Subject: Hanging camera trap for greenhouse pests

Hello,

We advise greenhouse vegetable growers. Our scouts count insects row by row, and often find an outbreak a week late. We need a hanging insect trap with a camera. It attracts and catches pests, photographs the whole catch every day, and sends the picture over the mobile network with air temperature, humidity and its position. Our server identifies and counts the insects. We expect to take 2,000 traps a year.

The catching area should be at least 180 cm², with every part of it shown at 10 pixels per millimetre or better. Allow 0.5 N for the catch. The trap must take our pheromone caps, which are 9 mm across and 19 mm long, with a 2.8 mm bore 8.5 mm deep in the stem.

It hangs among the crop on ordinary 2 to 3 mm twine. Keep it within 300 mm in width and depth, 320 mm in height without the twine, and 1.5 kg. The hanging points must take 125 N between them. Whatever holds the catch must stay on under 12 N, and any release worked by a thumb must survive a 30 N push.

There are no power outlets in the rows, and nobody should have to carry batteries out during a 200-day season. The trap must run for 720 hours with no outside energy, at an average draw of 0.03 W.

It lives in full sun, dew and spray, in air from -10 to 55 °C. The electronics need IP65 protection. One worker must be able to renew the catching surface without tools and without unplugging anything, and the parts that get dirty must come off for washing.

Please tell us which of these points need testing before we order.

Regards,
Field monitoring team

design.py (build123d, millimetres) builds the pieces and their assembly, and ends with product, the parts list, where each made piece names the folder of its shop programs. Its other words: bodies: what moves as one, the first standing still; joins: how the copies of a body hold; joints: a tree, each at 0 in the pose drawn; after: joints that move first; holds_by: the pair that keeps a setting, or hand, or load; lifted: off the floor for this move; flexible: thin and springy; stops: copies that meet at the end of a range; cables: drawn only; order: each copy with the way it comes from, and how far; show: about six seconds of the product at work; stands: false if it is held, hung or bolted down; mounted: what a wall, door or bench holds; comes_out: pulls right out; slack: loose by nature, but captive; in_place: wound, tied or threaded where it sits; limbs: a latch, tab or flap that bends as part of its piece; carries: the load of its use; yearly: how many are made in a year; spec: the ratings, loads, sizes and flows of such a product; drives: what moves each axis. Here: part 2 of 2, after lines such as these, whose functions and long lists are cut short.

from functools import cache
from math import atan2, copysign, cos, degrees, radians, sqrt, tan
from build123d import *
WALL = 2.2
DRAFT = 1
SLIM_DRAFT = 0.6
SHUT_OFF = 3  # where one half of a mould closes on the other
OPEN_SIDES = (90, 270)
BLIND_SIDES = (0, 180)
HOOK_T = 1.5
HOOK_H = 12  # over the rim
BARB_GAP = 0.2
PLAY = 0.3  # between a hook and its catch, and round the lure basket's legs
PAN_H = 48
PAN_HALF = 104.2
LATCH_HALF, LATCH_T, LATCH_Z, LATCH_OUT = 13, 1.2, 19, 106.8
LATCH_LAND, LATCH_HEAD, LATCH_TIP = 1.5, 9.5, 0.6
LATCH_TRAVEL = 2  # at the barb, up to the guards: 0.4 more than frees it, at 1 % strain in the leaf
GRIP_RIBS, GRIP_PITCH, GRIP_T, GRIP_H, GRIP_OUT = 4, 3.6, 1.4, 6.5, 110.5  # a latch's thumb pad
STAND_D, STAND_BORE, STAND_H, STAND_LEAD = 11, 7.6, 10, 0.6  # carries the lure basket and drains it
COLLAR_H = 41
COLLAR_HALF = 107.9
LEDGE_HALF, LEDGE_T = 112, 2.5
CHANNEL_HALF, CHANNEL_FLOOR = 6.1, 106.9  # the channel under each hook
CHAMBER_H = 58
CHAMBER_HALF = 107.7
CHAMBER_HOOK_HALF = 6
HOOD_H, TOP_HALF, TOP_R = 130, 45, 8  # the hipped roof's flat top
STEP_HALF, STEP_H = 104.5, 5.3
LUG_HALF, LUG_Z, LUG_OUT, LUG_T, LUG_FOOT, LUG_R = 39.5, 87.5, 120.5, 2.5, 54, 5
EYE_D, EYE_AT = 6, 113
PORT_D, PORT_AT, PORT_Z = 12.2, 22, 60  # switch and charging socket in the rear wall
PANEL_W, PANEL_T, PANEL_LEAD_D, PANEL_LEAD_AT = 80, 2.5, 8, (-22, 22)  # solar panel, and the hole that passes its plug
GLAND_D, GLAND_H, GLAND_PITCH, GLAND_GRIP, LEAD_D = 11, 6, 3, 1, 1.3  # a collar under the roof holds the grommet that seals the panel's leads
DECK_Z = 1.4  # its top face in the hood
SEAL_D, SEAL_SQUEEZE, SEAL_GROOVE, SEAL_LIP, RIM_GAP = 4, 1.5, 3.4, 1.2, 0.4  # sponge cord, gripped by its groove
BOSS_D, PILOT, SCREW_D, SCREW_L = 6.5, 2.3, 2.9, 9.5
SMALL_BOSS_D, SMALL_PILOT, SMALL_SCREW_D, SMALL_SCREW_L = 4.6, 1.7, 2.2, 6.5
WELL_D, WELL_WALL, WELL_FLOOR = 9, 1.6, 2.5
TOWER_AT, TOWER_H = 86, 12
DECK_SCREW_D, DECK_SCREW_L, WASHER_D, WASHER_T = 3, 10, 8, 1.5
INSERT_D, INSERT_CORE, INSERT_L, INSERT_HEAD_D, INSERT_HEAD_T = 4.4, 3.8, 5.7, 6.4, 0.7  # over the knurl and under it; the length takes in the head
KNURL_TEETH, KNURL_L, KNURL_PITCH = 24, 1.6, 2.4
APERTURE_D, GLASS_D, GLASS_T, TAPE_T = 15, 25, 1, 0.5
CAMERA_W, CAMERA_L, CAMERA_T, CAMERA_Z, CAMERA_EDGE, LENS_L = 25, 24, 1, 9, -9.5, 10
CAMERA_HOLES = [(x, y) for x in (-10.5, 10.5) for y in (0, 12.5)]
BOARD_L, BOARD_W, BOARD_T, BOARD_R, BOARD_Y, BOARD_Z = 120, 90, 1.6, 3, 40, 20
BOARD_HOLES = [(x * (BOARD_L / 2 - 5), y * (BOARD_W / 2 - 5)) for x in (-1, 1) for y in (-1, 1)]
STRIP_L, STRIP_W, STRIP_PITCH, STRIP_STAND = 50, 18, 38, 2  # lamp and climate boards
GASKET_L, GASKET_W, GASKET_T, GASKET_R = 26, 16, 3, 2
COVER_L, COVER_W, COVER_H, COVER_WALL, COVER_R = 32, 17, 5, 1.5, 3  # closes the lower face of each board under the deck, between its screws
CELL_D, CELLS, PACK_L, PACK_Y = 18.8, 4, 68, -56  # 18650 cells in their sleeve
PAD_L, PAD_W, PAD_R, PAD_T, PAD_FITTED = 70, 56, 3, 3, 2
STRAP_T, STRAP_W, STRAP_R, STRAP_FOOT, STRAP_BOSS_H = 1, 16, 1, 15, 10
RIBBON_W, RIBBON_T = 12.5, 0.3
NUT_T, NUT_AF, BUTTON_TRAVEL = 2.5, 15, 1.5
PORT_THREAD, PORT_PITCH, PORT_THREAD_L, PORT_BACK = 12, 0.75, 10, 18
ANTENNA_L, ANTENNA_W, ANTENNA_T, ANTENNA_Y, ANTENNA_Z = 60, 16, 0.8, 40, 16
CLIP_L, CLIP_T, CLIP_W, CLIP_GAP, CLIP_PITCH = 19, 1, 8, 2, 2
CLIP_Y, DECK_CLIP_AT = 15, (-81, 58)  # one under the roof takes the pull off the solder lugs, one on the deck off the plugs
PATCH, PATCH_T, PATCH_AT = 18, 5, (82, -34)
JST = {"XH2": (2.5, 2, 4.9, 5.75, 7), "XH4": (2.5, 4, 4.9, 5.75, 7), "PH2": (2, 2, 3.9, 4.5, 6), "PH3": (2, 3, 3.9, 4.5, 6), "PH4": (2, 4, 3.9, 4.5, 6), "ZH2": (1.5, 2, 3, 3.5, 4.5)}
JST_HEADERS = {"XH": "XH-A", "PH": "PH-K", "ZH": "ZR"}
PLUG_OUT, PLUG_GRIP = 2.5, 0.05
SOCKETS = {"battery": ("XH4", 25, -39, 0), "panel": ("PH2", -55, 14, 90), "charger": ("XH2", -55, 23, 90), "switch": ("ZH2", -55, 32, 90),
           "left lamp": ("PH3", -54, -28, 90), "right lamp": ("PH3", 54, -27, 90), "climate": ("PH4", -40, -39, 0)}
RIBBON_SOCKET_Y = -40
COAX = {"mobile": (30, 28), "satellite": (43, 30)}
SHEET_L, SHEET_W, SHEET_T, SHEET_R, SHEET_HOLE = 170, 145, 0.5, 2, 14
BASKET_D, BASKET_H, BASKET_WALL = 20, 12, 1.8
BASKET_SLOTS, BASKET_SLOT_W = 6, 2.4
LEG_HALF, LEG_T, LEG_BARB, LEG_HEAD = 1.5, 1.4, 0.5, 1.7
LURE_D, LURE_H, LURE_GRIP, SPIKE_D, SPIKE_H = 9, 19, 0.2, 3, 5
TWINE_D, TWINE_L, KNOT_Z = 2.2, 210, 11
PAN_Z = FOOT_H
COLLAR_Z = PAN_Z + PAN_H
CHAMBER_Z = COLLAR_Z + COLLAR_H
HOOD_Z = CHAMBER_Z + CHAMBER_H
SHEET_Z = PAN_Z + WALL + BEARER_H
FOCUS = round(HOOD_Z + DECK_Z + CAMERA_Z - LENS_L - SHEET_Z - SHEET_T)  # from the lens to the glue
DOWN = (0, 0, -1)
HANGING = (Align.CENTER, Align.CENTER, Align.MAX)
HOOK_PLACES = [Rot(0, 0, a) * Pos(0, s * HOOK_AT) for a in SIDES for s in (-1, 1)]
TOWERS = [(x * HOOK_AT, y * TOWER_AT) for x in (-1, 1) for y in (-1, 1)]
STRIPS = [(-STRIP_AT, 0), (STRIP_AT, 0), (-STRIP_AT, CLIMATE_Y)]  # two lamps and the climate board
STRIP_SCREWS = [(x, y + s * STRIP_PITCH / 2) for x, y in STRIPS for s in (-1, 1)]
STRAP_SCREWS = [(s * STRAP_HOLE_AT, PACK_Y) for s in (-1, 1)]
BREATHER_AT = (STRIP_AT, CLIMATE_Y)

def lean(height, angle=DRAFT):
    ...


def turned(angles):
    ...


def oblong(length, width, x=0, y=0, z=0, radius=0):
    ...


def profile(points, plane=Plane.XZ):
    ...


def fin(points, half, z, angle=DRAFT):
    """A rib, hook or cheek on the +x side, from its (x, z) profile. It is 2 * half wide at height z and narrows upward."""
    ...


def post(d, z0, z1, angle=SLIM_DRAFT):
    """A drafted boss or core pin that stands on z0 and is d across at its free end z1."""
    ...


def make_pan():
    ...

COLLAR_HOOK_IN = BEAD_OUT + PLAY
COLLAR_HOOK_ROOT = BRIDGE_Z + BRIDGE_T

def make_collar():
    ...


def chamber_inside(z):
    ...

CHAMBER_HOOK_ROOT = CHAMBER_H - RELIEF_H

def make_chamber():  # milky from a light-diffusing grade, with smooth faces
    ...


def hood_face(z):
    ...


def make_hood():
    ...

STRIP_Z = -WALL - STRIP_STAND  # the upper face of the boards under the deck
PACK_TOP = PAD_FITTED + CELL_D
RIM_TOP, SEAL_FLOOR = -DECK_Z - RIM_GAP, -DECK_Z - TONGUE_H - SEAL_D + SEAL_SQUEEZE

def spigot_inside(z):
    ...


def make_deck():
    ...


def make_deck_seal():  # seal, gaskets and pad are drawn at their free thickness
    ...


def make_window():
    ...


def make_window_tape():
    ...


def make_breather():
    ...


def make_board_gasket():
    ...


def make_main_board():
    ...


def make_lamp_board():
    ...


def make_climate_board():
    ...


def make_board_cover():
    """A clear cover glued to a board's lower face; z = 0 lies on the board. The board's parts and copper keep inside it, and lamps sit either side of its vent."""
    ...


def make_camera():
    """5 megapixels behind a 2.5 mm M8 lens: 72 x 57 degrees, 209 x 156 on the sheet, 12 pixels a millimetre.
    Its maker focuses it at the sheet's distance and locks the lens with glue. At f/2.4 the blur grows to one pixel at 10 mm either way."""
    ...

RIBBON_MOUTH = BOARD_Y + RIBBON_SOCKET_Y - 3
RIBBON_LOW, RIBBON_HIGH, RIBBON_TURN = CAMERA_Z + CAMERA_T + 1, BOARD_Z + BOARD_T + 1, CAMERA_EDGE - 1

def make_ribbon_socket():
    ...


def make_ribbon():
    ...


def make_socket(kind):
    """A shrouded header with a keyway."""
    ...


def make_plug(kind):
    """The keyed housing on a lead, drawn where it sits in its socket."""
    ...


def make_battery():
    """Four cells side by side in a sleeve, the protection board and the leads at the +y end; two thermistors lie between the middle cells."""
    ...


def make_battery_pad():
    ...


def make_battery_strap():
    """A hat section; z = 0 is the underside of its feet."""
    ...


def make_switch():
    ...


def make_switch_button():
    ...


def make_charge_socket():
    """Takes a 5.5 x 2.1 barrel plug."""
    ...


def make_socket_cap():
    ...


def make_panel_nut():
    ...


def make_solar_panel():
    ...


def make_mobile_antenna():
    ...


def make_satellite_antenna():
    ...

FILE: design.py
def make_lead_clip():  # its tongue springs onto the leads, and is drawn just clear of them
    """A flat base and a tongue that closes over six leads."""
    with BuildPart() as clip:
        extrude(oblong(CLIP_L, CLIP_L, radius=2), amount=CLIP_T)
        with BuildSketch(Plane.XZ):
            with Locations((0, CLIP_T + CLIP_GAP / 2)):
                RectangleRounded(CLIP_L - 2, CLIP_GAP + 2 * CLIP_T, CLIP_T)
                Rectangle(CLIP_L - 2 - 2 * CLIP_T, CLIP_GAP, mode=Mode.SUBTRACT)
            with Locations((CLIP_L / 2 - CLIP_T, CLIP_T + 0.2)):
                Rectangle(4 * CLIP_T, 0.4, mode=Mode.SUBTRACT)
        extrude(amount=CLIP_W / 2, both=True)
    return clip.part


def make_screw(d, length):
    """Pan head screw for plastics."""
    head, high = 1.9 * d, 0.83 * d
    with BuildPart() as screw:
        revolve(profile([(0, -length), (0.1 * d, -length), (d / 2, 0.8 * d - length), (d / 2, 0), (head / 2, 0), (head / 2, 0.58 * high), (0.33 * head, high), (0, high)]), Axis.Z)
        with Locations((0, 0, high)):
            with PolarLocations(0, 2, angular_range=180):
                Box(0.5 * head, 0.2 * d, high, mode=Mode.SUBTRACT)
    return screw.part


def make_sealing_screw():
    """An M3 pan head screw with a captive washer of steel and EPDM; z = 0 is the washer's rubber face."""
    r, head, high, tip = DECK_SCREW_D / 2, 2.8, WASHER_T + 2.4, WASHER_T - DECK_SCREW_L
    with BuildPart() as screw:
        revolve(profile([(0, tip), (r - 0.4, tip), (r, tip + 0.4), (r, 0), (WASHER_D / 2, 0), (WASHER_D / 2, WASHER_T - 0.5), (head, WASHER_T), (head, high - 1), (1.8, high), (0, high)]), Axis.Z)
        with Locations((0, 0, high)):
            with PolarLocations(0, 2, angular_range=180):
                Box(head, 0.6, 2.4, mode=Mode.SUBTRACT)
    return screw.part


def make_insert():
    """Melted in until its head seats on the boss. The deck's tower bears on that head alone, so the screw's preload does not pull on the knurl."""
    with BuildPart() as insert:
        Cylinder(INSERT_HEAD_D / 2, INSERT_HEAD_T, align=HANGING)
        Cylinder(INSERT_CORE / 2, INSERT_L, align=HANGING)
        for band in range(2):
            with BuildSketch(Plane.XY.offset(-INSERT_HEAD_T - band * KNURL_PITCH)):
                with PolarLocations(0, KNURL_TEETH // 4, angular_range=90):
                    RegularPolygon(INSERT_D / 2, 4)
            extrude(amount=-KNURL_L)
        Cylinder(DECK_SCREW_D / 2, INSERT_L, align=HANGING, mode=Mode.SUBTRACT)
    return insert.part


def make_lead_seal():
    """A flanged grommet, slit to each of its two holes so that it goes onto leads that have their plug. The bore squeezes its two lips, and these shut the slits; z = 0 bears on its collar."""
    lip, core, top = (PANEL_LEAD_D + GLAND_GRIP) / 2, PANEL_LEAD_D / 2 - 0.2, GLAND_H - 1.5
    lips = [point for z in (0.2, 2.2) for point in ((core, z), (lip, z + 0.7), (lip, z + 1.2))]
    with BuildPart() as grommet:
        revolve(profile([(0, -1), (GLAND_D / 2, -1), (GLAND_D / 2, 0), (core, 0), *lips, (core - 0.3, top), (0, top)]), Axis.Z)
        with PolarLocations(GLAND_PITCH / 2, 2):
            Cylinder(LEAD_D / 2, 2 * GLAND_H, mode=Mode.SUBTRACT)
            Box(GLAND_D, 0.05, 2 * GLAND_H, align=(Align.MIN, Align.CENTER, Align.CENTER), mode=Mode.SUBTRACT)
    return grommet.part


# ---------------------------------------------------------------- Sheet, lure and twine
def make_sticky_sheet():
    """Drops in between the pan's fences, over the basket's stand. The glue on its upper face, a square of GLUE_L with a bare circle of GLUE_HOLE, is left undrawn"""
    with BuildPart() as sheet:
        extrude(oblong(SHEET_L, SHEET_W, radius=SHEET_R), amount=SHEET_T)
        Hole(SHEET_HOLE / 2)
    return sheet.part


LEG_OUT = STAND_BORE / 2 - PLAY
LEG_TIP = (STAND_BORE / 2 + LEG_BARB, STAND_LEAD - STAND_H - LEG_BARB + BARB_GAP)
LEG_BACK = [(LEG_OUT - lean(STAND_H, SLIM_DRAFT), BASKET_WALL), (LEG_OUT, LEG_TIP[1] + PLAY + LEG_BARB), LEG_TIP]


def basket_radius(z):
    return BASKET_D / 2 + lean(z)


def leg_pair(points):
    """Two opposite strips of a ring with this (r, z) profile; they narrow downward for the mould's shut-off."""
    with BuildPart() as pair:
        revolve(profile(points), Axis.Z)
        add(fin([(-BASKET_D, -2 * STAND_H), (BASKET_D, -2 * STAND_H), (BASKET_D, BASKET_H), (-BASKET_D, BASKET_H)], LEG_HALF, -STAND_H / 2, -SHUT_OFF), mode=Mode.INTERSECT)
    return pair.part


@cache
def leg_windows():
    """The openings in the floor above the legs' barbs."""
    return leg_pair([*LEG_BACK, (LEG_TIP[0] + lean(BASKET_WALL - LEG_TIP[1], SHUT_OFF), BASKET_WALL)])


@cache
def basket_slots():
    depth = BASKET_H - BASKET_WALL
    grow = 2 * lean(depth, SHUT_OFF)
    with BuildPart() as slot:
        extrude(oblong(BASKET_WALL + 0.6 + grow, BASKET_SLOT_W + grow, basket_radius(BASKET_WALL) - BASKET_WALL / 2, 0, BASKET_H), amount=depth, dir=DOWN, taper=SHUT_OFF)
    return [Rot(0, 0, 360 / BASKET_SLOTS * k) * slot.part for k in range(BASKET_SLOTS)]


def make_lure_basket():
    """Slotted down to its floor. Two legs snap into the stand amid the glue and let go at a pull of 5 N; its floor overhangs the sheet and keeps it in."""
    r, t, end = basket_radius, BASKET_WALL, -STAND_H - LEG_HEAD
    inner = LEG_OUT - LEG_T
    with BuildPart() as basket:
        revolve(profile([(0, 0), (r(0) - 0.4, 0), (r(0.4), 0.4), (r(BASKET_H), BASKET_H), (r(BASKET_H) - t, BASKET_H), (r(t) - t, t), (0, t)]), Axis.Z)
        add(post(SPIKE_D, t, t + SPIKE_H))
        add(basket_slots(), mode=Mode.SUBTRACT)
        add(leg_windows(), mode=Mode.SUBTRACT)
        add(leg_pair([*LEG_BACK, (LEG_TIP[0], LEG_TIP[1] - 0.4), (LEG_OUT - 0.2, end), (inner + 0.1, end), (inner - 0.1, t)]))
    return basket.part


def make_lure():
    """A rubber septum soaked in pheromone. Its hollow stem sits lightly on the basket's spike, and its head stands 9 over the rim for the fingers."""
    bore, neck = (SPIKE_D - LURE_GRIP) / 2, LURE_H / 2
    with BuildPart() as lure:
        revolve(profile([(bore, 0), (2.6, 0), (3, neck), (LURE_D / 2, neck + 1), (LURE_D / 2, LURE_H), (LURE_D / 2 - 1, LURE_H), (LURE_D / 2 - 1, neck + 2),
                         (0, neck + 2), (0, neck - 1), (bore, neck - 1)]), Axis.Z)
    return lure.part


def make_twine():
    """A loop round the bar of a lug, its knot and tail, and the strand above. z = 0 is the lug's underside, x = 0 the middle of the bar."""
    r, bar = TWINE_D / 2, LUG_OUT - EYE_AT - EYE_D / 2
    bend = bar / 2 + r + 0.3
    centre = sqrt((bend - r) ** 2 - (bar / 2) ** 2)
    with BuildPart() as twine:
        with BuildLine(Plane.XZ) as loop:
            left = Spline((-r - 0.2, KNOT_Z), (-bend, centre), tangents=((-0.3, -1), (0, -1)))
            under = TangentArc(left @ 1, (bend, centre), tangent=left % 1)
            Spline(under @ 1, (r + 0.2, KNOT_Z), tangents=((0, 1), (-0.3, 1)))
        with BuildSketch(Plane(loop.line @ 0, z_dir=loop.line % 0)):
            Circle(r)
        sweep(path=loop.line)
        with BuildSketch(Plane.XZ):
            with Locations(*[(x, KNOT_Z + k * 0.9 * TWINE_D) for k, x in enumerate((2.3, 2.5, 2.2, 1.6))]):
                Circle(r + 0.1)
            with Locations((0, KNOT_Z - 0.5)):
                Rectangle(2, 3 * TWINE_D, align=Align.MIN)
                Rectangle(r, TWINE_L, align=Align.MIN)
        revolve(axis=Axis.Z)
        with BuildLine() as tail:
            Spline((0, 1.5, KNOT_Z), (-2, 12, KNOT_Z + 4), (-4, 25, KNOT_Z - 3))
        with BuildSketch(Plane(tail.line @ 0, z_dir=tail.line % 0)):
            Circle(0.8 * r)
        sweep(path=tail.line)
    return twine.part


# ---------------------------------------------------------------- Where things lie
HOOD = Pos(0, 0, HOOD_Z)
DECK = HOOD * Pos(0, 0, DECK_Z)
BOARD = DECK * Pos(0, BOARD_Y, BOARD_Z)
BASKET = Pos(0, 0, PAN_Z + STAND_H)
UPSIDE_DOWN = Rot(180, 0, 0)
STRIP_PLACES = [DECK * Pos(x, y, STRIP_Z) * Rot(0, 0, 90) for x, y in STRIPS]
COVER_PLACES = [place * Pos(0, 0, -BOARD_T) * UPSIDE_DOWN for place in STRIP_PLACES]
BREATHER_PLACES = [DECK * Pos(*BREATHER_AT), *[place * Pos(0, 0, COVER_H) for place in COVER_PLACES]]
SOCKET_PLACES = {name: BOARD * Pos(x, y, BOARD_T) * Rot(0, 0, turn) for name, (_, x, y, turn) in SOCKETS.items()}
SOCKET_PLACES.update(zip(("left lamp board", "right lamp board", "climate board"), STRIP_PLACES))
SOCKET_KINDS = {**{name: kind for name, (kind, *_) in SOCKETS.items()}, "left lamp board": "PH3", "right lamp board": "PH3", "climate board": "PH4"}
SWITCH, CHARGE = (HOOD * Pos(x, hood_face(PORT_Z), PORT_Z) * Rot(DRAFT - 90, 0, 0) for x in (PORT_AT, -PORT_AT))
ANTENNA = DECK * Pos(spigot_inside(ANTENNA_Z), ANTENNA_Y, ANTENNA_Z) * Rot(0, SLIM_DRAFT - 90, 0)
SATELLITE = DECK * Pos(*PATCH_AT)
CLIP, DECK_CLIP = HOOD * Pos(0, CLIP_Y, HOOD_H - WALL) * Rot(0, 180, 0), DECK * Pos(*DECK_CLIP_AT)
BAR_AT, BAR_Z = (LUG_OUT + EYE_AT + EYE_D / 2) / 2, LUG_Z - LUG_T


def sockets_of(kind):
    return [name for name, k in SOCKET_KINDS.items() if k == kind]


def fitted(make, kind):
    part = make(kind)
    return [SOCKET_PLACES[name] * part for name in sockets_of(kind)]


if __name__ == "__main__":
    twine, gasket, lamp, nut, clip, insert = make_twine(), make_board_gasket(), make_lamp_board(), make_panel_nut(), make_lead_clip(), make_insert()
    breather, cover = make_breather(), make_board_cover()
    screw, small_screw, sealing_screw = make_screw(SCREW_D, SCREW_L), make_screw(SMALL_SCREW_D, SMALL_SCREW_L), make_sealing_screw()
    assembly = Compound(children=[
        *[HOOD * side * Pos(BAR_AT, 0, BAR_Z) * twine for side in turned(OPEN_SIDES)],  # Twine
        HOOD * make_hood(),  # Hood-1
        Pos(0, 0, CHAMBER_Z) * make_chamber(),  # Chamber-1
        Pos(0, 0, COLLAR_Z) * make_collar(),  # Entry collar-1
        Pos(0, 0, PAN_Z) * make_pan(),  # Pan-1
        Pos(0, 0, SHEET_Z) * make_sticky_sheet(),  # Sticky sheet-1
        BASKET * make_lure_basket(),  # Lure basket-1
        BASKET * Pos(0, 0, BASKET_WALL) * make_lure(),  # Lure-1
        HOOD * Pos(0, 0, HOOD_H) * make_solar_panel(),  # Solar panel-1
        HOOD * Pos(*PANEL_LEAD_AT, HOOD_H - GLAND_H) * make_lead_seal(),  # Lead seal-1
        SWITCH * make_switch(),  # Power switch-1
        SWITCH * make_switch_button(),  # Power switch button-1
        CHARGE * make_charge_socket(),  # Charging socket-1
        CHARGE * make_socket_cap(),  # Socket cap-1
        *[port * Pos(0, 0, -WALL - NUT_T) * nut for port in (SWITCH, CHARGE)],  # Panel nut
        ANTENNA * make_mobile_antenna(),  # Mobile antenna-1
        SATELLITE * make_satellite_antenna(),  # Satellite antenna-1
        *[place * clip for place in (CLIP, DECK_CLIP)],  # Lead clip
        DECK * make_deck(),  # Deck-1
        DECK * Pos(0, 0, SEAL_FLOOR + (SEAL_D - SEAL_SQUEEZE) / 2) * make_deck_seal(),  # Deck seal-1
        *[DECK * Pos(x, y, TOWER_H) * UPSIDE_DOWN * insert for x, y in TOWERS],  # Deck insert
        *[DECK * Pos(x, y, TOWER_H - WELL_FLOOR) * UPSIDE_DOWN * sealing_screw for x, y in TOWERS],  # Deck screw
        DECK * Pos(0, 0, -WALL - TAPE_T) * make_window_tape(),  # Window tape-1
        DECK * Pos(0, 0, -WALL - TAPE_T - GLASS_T) * make_window(),  # Camera window-1
        *[place * breather for place in BREATHER_PLACES],  # Pressure vent
        DECK * Pos(0, 0, CAMERA_Z) * make_camera(),  # Camera-1
        *[DECK * Pos(x, y, CAMERA_Z + CAMERA_T) * small_screw for x, y in CAMERA_HOLES],  # Camera screw
        DECK * make_ribbon(),  # Camera ribbon-1
        *[place * Pos(0, 0, STRIP_STAND - GASKET_T) * gasket for place in STRIP_PLACES],  # Board gasket
        *[place * UPSIDE_DOWN * lamp for place in STRIP_PLACES[:2]],  # Lamp board
        STRIP_PLACES[2] * UPSIDE_DOWN * make_climate_board(),  # Climate board-1
        *[place * cover for place in COVER_PLACES],  # Board cover
        *[DECK * Pos(x, y, STRIP_Z - BOARD_T) * UPSIDE_DOWN * small_screw for x, y in STRIP_SCREWS],  # Small board screw
        BOARD * make_main_board(),  # Main board-1
        *[BOARD * Pos(x, y, BOARD_T) * screw for x, y in BOARD_HOLES],  # Main board screw
        BOARD * Pos(0, RIBBON_SOCKET_Y, BOARD_T) * make_ribbon_socket(),  # Ribbon socket-1
        *fitted(make_socket, "XH2"),  # Socket XH2
        *fitted(make_socket, "XH4"),  # Socket XH4
        *fitted(make_socket, "PH2"),  # Socket PH2
        *fitted(make_socket, "PH3"),  # Socket PH3
        *fitted(make_socket, "PH4"),  # Socket PH4
        *fitted(make_socket, "ZH2"),  # Socket ZH2
        *fitted(make_plug, "XH2"),  # Plug XH2
        *fitted(make_plug, "XH4"),  # Plug XH4
        *fitted(make_plug, "PH2"),  # Plug PH2
        *fitted(make_plug, "PH3"),  # Plug PH3
        *fitted(make_plug, "PH4"),  # Plug PH4
        *fitted(make_plug, "ZH2"),  # Plug ZH2
        DECK * Pos(0, PACK_Y) * make_battery_pad(),  # Battery pad-1
        DECK * Pos(0, PACK_Y, PAD_FITTED + CELL_D / 2) * make_battery(),  # Battery-1
        DECK * Pos(0, PACK_Y, STRAP_BOSS_H) * make_battery_strap(),  # Battery strap-1
        *[DECK * Pos(x, y, STRAP_BOSS_H + STRAP_T) * screw for x, y in STRAP_SCREWS],  # Strap screw
    ])


# ---------------------------------------------------------------- The product's lists
def copies(name, count):
    return [f"{name}-{k + 1}" for k in range(count)]


def copy_at(piece, name):
    kind = SOCKET_KINDS[name]
    return f"{piece} {kind}-{sockets_of(kind).index(name) + 1}"


def spot(place, point, way):
    """A point of a lead and its direction there, given in the frame of place."""
    at = (place * Pos(*point)).position
    return ["hood", list(at), list(((place * Pos(*point) * Pos(*way)).position - at).normalized())]


def plug_pin(name, pin, way):
    pitch, pins, _, _, height = JST[SOCKET_KINDS[name]]
    return spot(SOCKET_PLACES[name], (pitch * (pin - (pins - 1) / 2), 0, height + PLUG_OUT), (0, 0, way))


def wire(d, colour, *through):
    return {"d": d, "finish": f"{colour} plastic", "through": list(through)}


def board_lead(name, colours, over, way, beside):
    """From the plug of a board under the deck, over the main board's edge, into its plug there."""
    return [wire(1.1, colour, plug_pin(f"{name} board", k, 1), spot(DECK, [o + k * b for o, b in zip(over, beside)], way), plug_pin(name, k, -1)) for k, colour in enumerate(colours) if colour]


def hood_lead(name, start, colours, d=LEAD_D):
    """From a unit's terminals through the roof's clip, in a service loop to the deck's clip, and into its own plug: the deck can come 120 out with it plugged in."""
    def way(pin):
        lane, high = CLIP_PITCH * (2 * HOOD_UNITS.index(name) + pin - 2.5), CLIP_T + CLIP_GAP / 2
        return [*[spot(CLIP, (-lane, y, high), (0, -1, 0)) for y in (CLIP_W, -CLIP_W)], spot(DECK, (lane - 30, -78, 84), (-0.5, 0, -1)), spot(DECK_CLIP, (lane, -32, 34), (0, 0.8, -1)),
                *[spot(DECK_CLIP, (lane, y, high), (0, 1, 0)) for y in (-CLIP_W / 2, CLIP_W / 2)], spot(DECK_CLIP, (lane, 13, 16), UP), spot(DECK_CLIP, (lane + 12, 6 + 2 * lane, 44), (1, -0.3, 0.3)), plug_pin(name, pin, -1)]
    return [wire(d, colour, *start(k), *way(k)) for k, colour in enumerate(colours)]


def battery_lead(pin, colour):
    x = plug_pin("battery", pin, -1)[1][0]
    return wire(1.6, colour, spot(DECK, (x, PACK_Y + PACK_L / 2 - 2.5, PACK_TOP), UP), spot(DECK, (x, -12, 44), (0, 1, 0)), plug_pin("battery", pin, -1))


def lugs(port, x):
    return lambda k: [spot(port, (5 * k - 2.5, 0, -PORT_BACK), DOWN), spot(DECK, (x + CLIP_PITCH * k, 56, 92), (0, -0.3, 1))]


def panel_pads(k):
    x, y = PANEL_LEAD_AT[0] + GLAND_PITCH * (k - 0.5), PANEL_LEAD_AT[1]
    return [spot(HOOD, (x, y, HOOD_H), DOWN), spot(HOOD, (x, y, HOOD_H - GLAND_H - 2), DOWN), spot(HOOD, (x + 3, y + 10, HOOD_H - 20), (0.3, 1, 0)), spot(HOOD, (x + 13, y + 18, HOOD_H - 11), (0.3, 0, 1))]


def coax_end(name):
    return spot(BOARD, (*COAX[name], BOARD_T + 1.5), DOWN)


def bending(name, piece, place, lift, box, root, way, angle):
    """A hook or latch as a limb. Box and root are given on the +x side; way is 1 if it bends outward."""
    corners = [(place * Pos(*corner)).position for corner in box]
    ends = [[pick(c) for c in zip(*corners)] for pick in (min, max)]
    at = (place * Pos(*root)).position
    return {"name": name, "of": piece, "box": ends, "at": list(at + Vector(0, 0, lift)), "axis": list((place * Pos(*root) * Pos(0, way)).position - at), "range": [0, angle]}


LATCH_OPEN, HOOK_OPEN = round(degrees(atan2(LATCH_TRAVEL, LATCH_Z)), 1), 7
LATCHES = [bending(f"latch {k + 1}", "Pan-1", side, PAN_Z, [(PAN_HALF - WALL, -LATCH_HALF - 1, PAN_H + 0.2), (GRIP_OUT + 1, LATCH_HALF + 1, PAN_H + LATCH_Z + LATCH_HEAD + 1)],
                   (PAN_HALF - LATCH_T / 2, 0, PAN_H + 0.2), -1, LATCH_OPEN) for k, side in enumerate(turned(BLIND_SIDES))]
COLLAR_HOOKS = [bending(f"collar hook {k + 1}", "Entry collar-1", place, COLLAR_Z, [(COLLAR_HALF + 0.1, -CHANNEL_HALF - 0.5, COLLAR_HOOK_ROOT + 0.2), (LEDGE_HALF, CHANNEL_HALF + 0.5, COLLAR_H + HOOK_H + 1)],
                        (COLLAR_HOOK_IN + HOOK_T / 2, 0, COLLAR_HOOK_ROOT + 0.2), 1, HOOK_OPEN) for k, place in enumerate(HOOK_PLACES)]
CHAMBER_HOOKS = [bending(f"chamber hook {k + 1}", "Chamber-1", place, CHAMBER_Z, [(STEP_HALF - 2, -CHAMBER_HOOK_HALF - 0.5, CHAMBER_HOOK_ROOT + 0.2), (CHAMBER_HALF, CHAMBER_HOOK_HALF + 0.5, CHAMBER_H + HOOK_H + 1)],
                         (chamber_inside(CHAMBER_HOOK_ROOT) + HOOK_T / 2, 0, CHAMBER_HOOK_ROOT + 0.2), 1, HOOK_OPEN) for k, place in enumerate(HOOK_PLACES)]
opened = lambda limbs, share=1: {limb["name"]: share * limb["range"][1] for limb in limbs}

YELLOW = "#f4cd08 plastic"

PORT_MALE = [{"male": True, "d": PORT_THREAD, "pitch": PORT_PITCH, "from": [0, 0, 0], "to": [0, 0, -PORT_THREAD_L]}]
SWITCH_UNIT = "latching push-button switch 12 mm IP67 24 V 3 A, gold contacts, with sealing ring"
BIG, SMALL = f"TAPPING {SCREW_D}x{SCREW_L}", f"TAPPING {SMALL_SCREW_D}x{SMALL_SCREW_L}"
ON_MAIN = [copy_at("Socket", name) for name in SOCKETS] + ["Ribbon socket-1"]
SMALL_BOARDS = dict(zip(("left lamp board", "right lamp board", "climate board"), ("Lamp board-1", "Lamp board-2", "Climate board-1")))
COVERS = dict(zip(SMALL_BOARDS, zip(copies("Board cover", 3), copies("Pressure vent", 4)[1:])))  # each with its vent
HOOD_UNITS = ("panel", "charger", "switch")
DECK_PLUGS = [copy_at("Plug", name) for name in SOCKET_KINDS if name not in HOOD_UNITS]
HOOD_PLUGS = [copy_at("Plug", name) for name in HOOD_UNITS]
IN_HOOD = ["Hood-1", "Solar panel-1", "Lead seal-1", "Power switch-1", "Charging socket-1", "Socket cap-1", *copies("Panel nut", 2), "Mobile antenna-1", "Satellite antenna-1", *copies("Lead clip", 2),
           "Deck-1", "Deck seal-1", *copies("Deck insert", 4), *copies("Deck screw", 4), "Window tape-1", "Camera window-1", *copies("Pressure vent", 4),
           "Camera-1", *copies("Camera screw", 4), "Camera ribbon-1", *copies("Board gasket", 3), *SMALL_BOARDS.values(), *copies("Board cover", 3), *copies("Small board screw", 6),
           "Main board-1", *copies("Main board screw", 4), "Ribbon socket-1", *[copy_at("Socket", name) for name in SOCKET_KINDS], *DECK_PLUGS, *HOOD_PLUGS,
           "Battery pad-1", "Battery-1", "Battery strap-1", *copies("Strap screw", 2)]
UP, BELOW = [0, 0, 1], [0, 0, -1]
OUTWARD = spot(SWITCH, (0, 0, 0), UP)[2]
INWARD = [-v for v in OUTWARD]
put = lambda names, way, travel: {"put": [names] if isinstance(names, str) else names, "from": way, "travel": travel}

product = {
    "name": "Hanging camera insect trap",
    "yearly": 2000,
    "pieces": {
        "Hood": {"folder": "hood", "material": "ASA", "finish": YELLOW},
        "Chamber": {"folder": "chamber", "material": "PC", "finish": "frosted clear"},
        "Entry collar": {"folder": "entry_collar", "material": "ASA", "finish": YELLOW},
        "Pan": {"folder": "pan", "material": "ASA", "finish": YELLOW},
        "Deck": {"folder": "deck", "material": "ASA", "finish": "white plastic"},
        "Lure basket": {"folder": "lure_basket", "material": "PP", "finish": "green plastic"},
        "Sticky sheet": {"folder": "sticky_sheet", "material": "PP", "finish": "#f7e733 plastic", "flexible": True},
        "Battery strap": {"folder": "battery_strap", "material": "stainless steel 304", "finish": "stainless steel"},
        "Battery pad": {"folder": "battery_pad", "material": "foam", "finish": "black foam"},
        "Board gasket": {"folder": "board_gasket", "material": "foam", "finish": "black foam"},
        "Board cover": {"folder": "board_cover", "material": "PC", "finish": "clear"},
        "Window tape": {"folder": "window_tape", "material": "foam", "finish": "black foam"},
        "Main board": {"folder": "main_board", "material": "FR4", "finish": "green solder mask"},
        "Lamp board": {"folder": "lamp_board", "material": "FR4", "finish": "white solder mask"},
        "Climate board": {"folder": "climate_board", "material": "FR4", "finish": "green solder mask"},
        "Twine": {"bought": "polypropylene twine 2.2 mm, UV stabilised", "material": "PP", "finish": "#2fb58c plastic", "grams": 1, "flexible": True},
        "Lure": {"bought": "pheromone lure, rubber septum 9 x 19", "material": "rubber", "finish": "#a8402c rubber", "grams": 0.6},
        "Solar panel": {"bought": "solar panel 5 V 0.8 W, 80 x 80, with leads and self-adhesive sealing back", "material": "FR4", "finish": "#101c45 plastic", "grams": 26},
        "Power switch": {"bought": SWITCH_UNIT, "material": "PA6", "finish": "black plastic", "grams": 4, "threads": PORT_MALE},
        "Power switch button": {"bought": SWITCH_UNIT, "material": "PA6", "finish": "green plastic", "grams": 1},
        "Charging socket": {"bought": "DC panel socket 5.5 x 2.1 IP67 5 V 2 A with sealing ring", "material": "PA6", "finish": "black plastic", "grams": 4, "threads": PORT_MALE},
        "Socket cap": {"bought": "dust cap for a 5.5 mm DC socket", "material": "silicone", "finish": "black rubber", "grams": 0.5},
        "Panel nut": {"bought": "panel nut M12x0.75, 15 across flats", "material": "brass C360", "finish": "nickel", "grams": 1.7,
                      "threads": [{"male": False, "d": PORT_THREAD, "pitch": PORT_PITCH, "from": [0, 0, 0], "to": [0, 0, NUT_T]}]},
        "Mobile antenna": {"bought": "self-adhesive LTE antenna 60 x 16 with 150 mm U.FL lead", "material": "FR4", "finish": "black plastic", "grams": 3},
        "Satellite antenna": {"bought": "self-adhesive GNSS ceramic patch antenna 18 x 18 with 150 mm U.FL lead", "material": "ceramic", "finish": "#c9b79c plastic", "grams": 7},
        "Lead clip": {"bought": "self-adhesive flat cable clip 19 x 19", "material": "PA6", "finish": "white plastic", "grams": 0.7},
        "Deck seal": {"bought": "closed-cell silicone sponge cord 4 mm, joined to a ring 765 long", "material": "foam", "finish": "#b5482f rubber", "grams": 3},  # stretched into a groove 775 long, whose walls grip it
        "Lead seal": {"bought": f"slit two-wire sealing grommet for a hole of {PANEL_LEAD_D} mm", "material": "silicone", "finish": "black rubber", "grams": 0.4},
        "Camera window": {"bought": "coated glass disc 25 x 1", "material": "glass", "finish": "clear", "grams": 1.2},
        "Pressure vent": {"bought": "self-adhesive membrane vent 12 mm, on a polyester ring", "material": "PET", "finish": "white plastic", "grams": 0.1},
        "Camera": {"bought": f"camera module OV5640 5 MP 2.8 V 0.4 W, 25 x 24, M8 lens 2.5 mm f/2.4 with its focus set and locked at {FOCUS} mm, 24-way flip-lock clip connector",
                   "material": "FR4", "finish": "black plastic", "grams": 5},
        "Camera ribbon": {"bought": "flat flexible cable 24-way, 0.5 pitch", "material": "PET", "finish": "white plastic", "grams": 0.3, "flexible": True},
        "Ribbon socket": {"bought": "Hirose FH12-24S-0.5SH flip-lock clip connector", "material": "PA6", "finish": "#d9cfb4 plastic", "grams": 0.3},
        "Battery": {"bought": "lithium-ion battery pack 1S4P 18650, 3.7 V 10 Ah, of INR18650-25R cells (0 to 50 C on charge, -20 to 75 C in use), with protection board and thermistors 10k B4300 and 100k B4250",
                    "finish": "#2a63c4 plastic", "grams": 195},
        **{f"Socket {kind}": {"bought": f"JST B{kind[2]}B-{JST_HEADERS[kind[:2]]} header", "material": "PA6", "finish": "white plastic", "grams": 0.3} for kind in JST},
        **{f"Plug {kind}": {"bought": f"JST {kind[:2]} {kind[2]}-way plug with crimp contacts", "material": "PA6", "finish": "#e8e2cf plastic", "grams": 0.3} for kind in JST},
        "Deck insert": {"bought": f"headed heat-set insert M{DECK_SCREW_D}x{INSERT_L}, knurl {INSERT_D}, head {INSERT_HEAD_D}", "material": "brass C360", "finish": "brass", "grams": 0.4,
                        "threads": [{"male": False, "d": DECK_SCREW_D, "pitch": 0.5, "from": [0, 0, 0], "to": [0, 0, -INSERT_L]}]},
        "Deck screw": {"bought": "pan head sealing screw M3x10, cross recess, with captive EPDM-faced washer 8 mm", "material": "stainless steel 304", "finish": "stainless steel", "grams": 1.1,
                       "threads": [{"male": True, "d": DECK_SCREW_D, "pitch": 0.5, "from": [0, 0, 0], "to": [0, 0, WASHER_T - DECK_SCREW_L]}]},
        **{name: {"bought": BIG, "material": "stainless steel 304", "finish": "stainless steel"} for name in ("Main board screw", "Strap screw")},
        **{name: {"bought": SMALL, "material": "stainless steel 304", "finish": "stainless steel"} for name in ("Camera screw", "Small board screw")},
    },
    "bodies": {"twine": copies("Twine", 2), "hood": IN_HOOD, "button": ["Power switch button-1"], "chamber": ["Chamber-1"], "collar": ["Entry collar-1"],
               "pan": ["Pan-1", "Sticky sheet-1", "Lure basket-1", "Lure-1"]},
    "joins": [
        *[[name, "Hood-1", "glue"] for name in ("Solar panel-1", "Lead clip-1")],
        *[[name, "Hood-1", "press"] for name in ("Lead seal-1", *copies("Deck insert", 4))],
        *[[name, "Deck-1", "glue"] for name in ("Mobile antenna-1", "Satellite antenna-1", "Lead clip-2")],
        ["Socket cap-1", "Charging socket-1", "press"],
        ["Window tape-1", "Deck-1", "glue"], ["Camera window-1", "Window tape-1", "glue"], ["Pressure vent-1", "Deck-1", "glue"], ["Battery pad-1", "Deck-1", "glue"],
        *[[name, "Deck-1", "glue"] for name in copies("Board gasket", 3)],
        ["Camera ribbon-1", "Camera-1", "clamp"], ["Camera ribbon-1", "Ribbon socket-1", "clamp"],
        *[[name, "Main board-1", "solder"] for name in ON_MAIN],
        *[[copy_at("Socket", name), board, "solder"] for name, board in SMALL_BOARDS.items()],
        *[[cover, SMALL_BOARDS[name], "glue"] for name, (cover, _) in COVERS.items()],
        *[[vent, cover, "glue"] for cover, vent in COVERS.values()],
        # The plugs hold by small detents in their headers, drawn as a light grip; pins and contacts are left out
        *[[copy_at("Plug", name), copy_at("Socket", name), "press"] for name in SOCKET_KINDS],
        ["Sticky sheet-1", "Pan-1", "rests"], ["Lure basket-1", "Pan-1", "snap"], ["Lure-1", "Lure basket-1", "press"],
    ],
    # No axis is powered. The trap hangs clear of any floor; a tier that has come off is carried away by hand, beyond the range given
    "joints": [
        # The twine bends, so wind swings the trap every way
        {"name": "swing", "type": "hinge", "on": "twine", "moves": "hood", "at": [0, 0, HOOD_Z + BAR_Z], "axis": [0, 1, 0], "slack": True, "lifted": True, "holds_by": "load"},
        {"name": "chamber off", "type": "slide", "on": "hood", "moves": "chamber", "at": [0, 0, HOOD_Z], "axis": BELOW, "range": [0, 30], "comes_out": True, "lifted": True,
         "after": opened(CHAMBER_HOOKS), "holds_by": ["Chamber-1", "Hood-1"]},
        {"name": "collar off", "type": "slide", "on": "chamber", "moves": "collar", "at": [0, 0, CHAMBER_Z], "axis": BELOW, "range": [0, 30], "comes_out": True, "lifted": True,
         "after": opened(COLLAR_HOOKS), "holds_by": ["Entry collar-1", "Chamber-1"]},
        # The latches' barbs are square: thumbs press the pads under the side visors, up to the guards, while the fingers carry the pan.
        {"name": "pan off", "type": "slide", "on": "collar", "moves": "pan", "at": [0, 0, COLLAR_Z], "axis": BELOW, "range": [0, 80], "comes_out": True, "lifted": True,
         "after": opened(LATCHES), "holds_by": ["Pan-1", "Entry collar-1"]},
        # The switch latches by itself, on at one push and off at the next; only the button's stroke is given
        {"name": "power", "type": "slide", "on": "hood", "moves": "button", "at": list(SWITCH.position), "axis": INWARD, "range": [0, BUTTON_TRAVEL], "holds_by": ["Power switch button-1", "Power switch-1"]},
    ],
    "drives": [],
    "limbs": LATCHES + COLLAR_HOOKS + CHAMBER_HOOKS,
    "stops": [{"joint": "chamber off", "at": 0, "between": ["Chamber-1", "Hood-1"]}, {"joint": "collar off", "at": 0, "between": ["Entry collar-1", "Chamber-1"]},
              {"joint": "pan off", "at": 0, "between": ["Pan-1", "Entry collar-1"]}, {"joint": "power", "at": BUTTON_TRAVEL, "between": ["Power switch button-1", "Power switch-1"]},
              *[{"joint": latch["name"], "at": LATCH_OPEN, "between": [latch["name"], "Pan-1"]} for latch in LATCHES]],
    # Supply:
    #   VBAT  3.7 V, 2.9 A in bursts: battery (XH4, with its two thermistors), 3 A fuse, reverse protection, then a transistor to VSYS; the power switch (ZH2) only works its gate
    #   VCHG  5 V, 0.5 A: solar panel (PH2), and charging socket (XH2) with a resettable fuse, a diode each, charger, which by the 10k thermistor stops outside 3 to 45 C, and above 10.5 V
    #   VMOD  3.8 V, 2 A in bursts: VSYS through a buck-boost converter with soft start to the modem; a coaxial lead to its antenna
    #   3V3   0.5 A: processor, clock, watchdog, memory card, the 100k thermistor, the charger's port, position receiver with its coaxial lead, climate board (PH4: 3V3, ground, I2C)
    #   2V8 and 1V5, 0.15 A each, off in sleep: camera, by the ribbon
    #   lamps VSYS, 0.1 A each, switched in their returns: two lamp boards (PH3), lit in turn, so each one's glint on the glue is missing from the other's exposure
    # The processor reads the 100k thermistor by day and night, sees whether the charger has input and is charging, and can stop it.
    # Full sun puts the hood up to 14 K over the air: at the rated 55 C the cells stand at 69, and bear 75. Above 70 C, modem, lamps and camera stay off.
    "cables": [
        *[battery_lead(k, colour) for k, colour in enumerate(("red", "black", "yellow", "white"))],
        *hood_lead("panel", panel_pads, ("red", "black")),
        *hood_lead("charger", lugs(CHARGE, -10), ("red", "black")),
        *hood_lead("switch", lugs(SWITCH, 10), ("white", "black"), 1.1),
        *board_lead("left lamp", ("red", None, "black"), (-62, 3, 42), (1, 0.9, 0), (0, 2, 0)),
        *board_lead("right lamp", ("red", None, "black"), (62, 4, 42), (-1, 0.9, 0), (0, 2, 0)),
        *board_lead("climate", ("red", "black", "blue", "yellow"), (-57, -28, 46), (0.5, 1, 0), (1.5, 0, 0.5)),
        # the conductors inside the camera ribbon, which is also a piece
        wire(RIBBON_T, "white", spot(DECK, (0, CAMERA_EDGE, RIBBON_LOW), (0, -1, 0)), spot(DECK, (0, RIBBON_TURN - (RIBBON_HIGH - RIBBON_LOW) / 2, (RIBBON_LOW + RIBBON_HIGH) / 2), UP),
             spot(DECK, (0, RIBBON_MOUTH, RIBBON_HIGH), (0, 1, 0))),
        wire(1.1, "grey", spot(ANTENNA, (0, 0, ANTENNA_T), UP), spot(DECK, (66, 34, 38), (-1, 0, 0.5)), spot(DECK, (36, 52, 44), (-0.5, 1, 0)), coax_end("mobile")),
        wire(1.1, "black", spot(SATELLITE, (0, 0, PATCH_T), UP), spot(DECK, (78, -10, 30), (-0.2, 1, 0.3)), spot(DECK, (54, 50, 34), (-0.5, 1, 0)), coax_end("satellite")),
    ],
    "order": [
        {"put": ["Hood-1"]},
        put(copies("Deck insert", 4), BELOW, 30),
        # Panel, switch and socket come tested, each with its two leads and their plug. The panel's plug, 7.4 over its corners, drops through the roof's hole;
        # the panel is stuck down, and then the slit grommet goes onto the leads from the side, and up into its collar.
        put("Solar panel-1", UP, 20),
        put(["Lead seal-1", "Lead clip-1"], BELOW, 135),
        # The other two plugs, 5.7 and 9.4 over their corners, go ahead through the 12.2 holes and then through the nuts. All six leads are laid into the roof's clip.
        put(["Power switch-1", "Power switch button-1"], OUTWARD, 45),
        put("Charging socket-1", OUTWARD, 45),
        {"put": copies("Panel nut", 2), "path": [[25 * v for v in INWARD], [0, 0, -80]]},
        put("Socket cap-1", OUTWARD, 30),
        {"group": "main board", "steps": [{"put": ["Main board-1"]}, put(ON_MAIN, UP, 15)]},
        *[{"group": name, "steps": [{"put": [board]}, put(copy_at("Socket", name), UP, 15), *[put(piece, BELOW, 15) for piece in COVERS[name]]]} for name, board in SMALL_BOARDS.items()],
        {"group": "deck", "steps": [
            {"put": ["Deck-1"]}, put("Window tape-1", BELOW, 15), put("Camera window-1", BELOW, 15), put(["Pressure vent-1", "Satellite antenna-1", "Lead clip-2"], UP, 40),
            {"put": ["Mobile antenna-1"], "path": [[-10, 0, 0], [0, 0, 40]]},
            put(copies("Board gasket", 3), BELOW, 15), *[put(f"@{name}", BELOW, 20) for name in SMALL_BOARDS], put(copies("Small board screw", 6), BELOW, 15),
            put("Camera-1", UP, 40), put(copies("Camera screw", 4), UP, 40),
            put("@main board", UP, 40), put(copies("Main board screw", 4), UP, 40),
            {"put": ["Camera ribbon-1"], "path": [[0, -3.5, 0], [0, 0, 40]]},
            put("Battery pad-1", UP, 40), put("Battery-1", UP, 40), put("Battery strap-1", UP, 40), put(copies("Strap screw", 2), UP, 40),
            put(DECK_PLUGS, UP, 40), put("Deck seal-1", UP, 40),
            # The deck is now a whole unit, coaxial leads and SIM fitted, and is tested; that takes in a sharp exposure of a target at the sheet's distance.
            # Held just outside the hood, it takes the hood's three plugs, and their leads go into its clip.
            put(HOOD_PLUGS, UP, 40)]},
        # The hood lies on its roof, here and for service, so the deck cannot drop. The screws take 0.2 N m: 330 N, or 14 MPa between tower and insert.
        put("@deck", BELOW, 60), put(copies("Deck screw", 4), BELOW, 30),
        put("Chamber-1", BELOW, 30), put("Entry collar-1", BELOW, 30),
        {"group": "pan", "steps": [{"put": ["Pan-1"]}, put("Sticky sheet-1", UP, 80), put("Lure basket-1", UP, 80), put("Lure-1", UP, 80)]},
        put("@pan", BELOW, 50),
        {"put": copies("Twine", 2), "in_place": "tied"},
    ],
    "show": [
        {"move": {"power": BUTTON_TRAVEL}, "seconds": 0.3}, {"move": {"swing": 6}, "seconds": 0.6}, {"move": {"swing": -4}, "seconds": 0.8}, {"move": {"swing": 0}, "seconds": 0.5},
        {"light": True, "seconds": 0.8},
        {"move": opened(LATCHES), "seconds": 0.2}, {"move": {"pan off": 80}, "seconds": 1},
        {"move": {**opened(COLLAR_HOOKS), **opened(CHAMBER_HOOKS)}, "seconds": 0.2}, {"move": {"collar off": 25, "chamber off": 25}, "seconds": 0.8},
        {"move": {"collar off": 0, "chamber off": 0, "pan off": 0}, "seconds": 1.2}, {"move": opened(LATCHES + COLLAR_HOOKS + CHAMBER_HOOKS, 0), "seconds": 0.2},
    ],
    "stands": False,
    "mounted": copies("Twine", 2),  # the strands go on up to the greenhouse's wire, and are cut short here
    "carries": [{"on": ["Sticky sheet-1"], "newtons": 0.5}],
    # It sleeps at 1 mA and wakes for some 20 minutes a day at 450 mA: 7 mA on average, or 7 weeks on a charge without sun.
    # Each lug, and the pan's latches, bear five times the weight that hangs on them; a latch on its guards bears a thumb's 30 N.
    # The ambient is the air round the main board, with full sun on the hood at the rated 55 C.
    # IP65 is the aim for the room above the deck and for the three covered boards under it; the tiers below are open to insects and damp air; all four boards are varnished
    "spec": {"grams": 1200, "volts": 3.7, "watts": 0.03, "run_hours": 720, "ip": 65, "use": "outdoor", "celsius": [-10, 55], "ambient": 69,
             "loads": [{"on": "Hood-1", "newtons": 125, "way": BELOW}, {"on": "Pan-1", "newtons": 12, "way": BELOW},
                       *[{"joint": latch["name"], "newtons": 30} for latch in LATCHES]]},
}
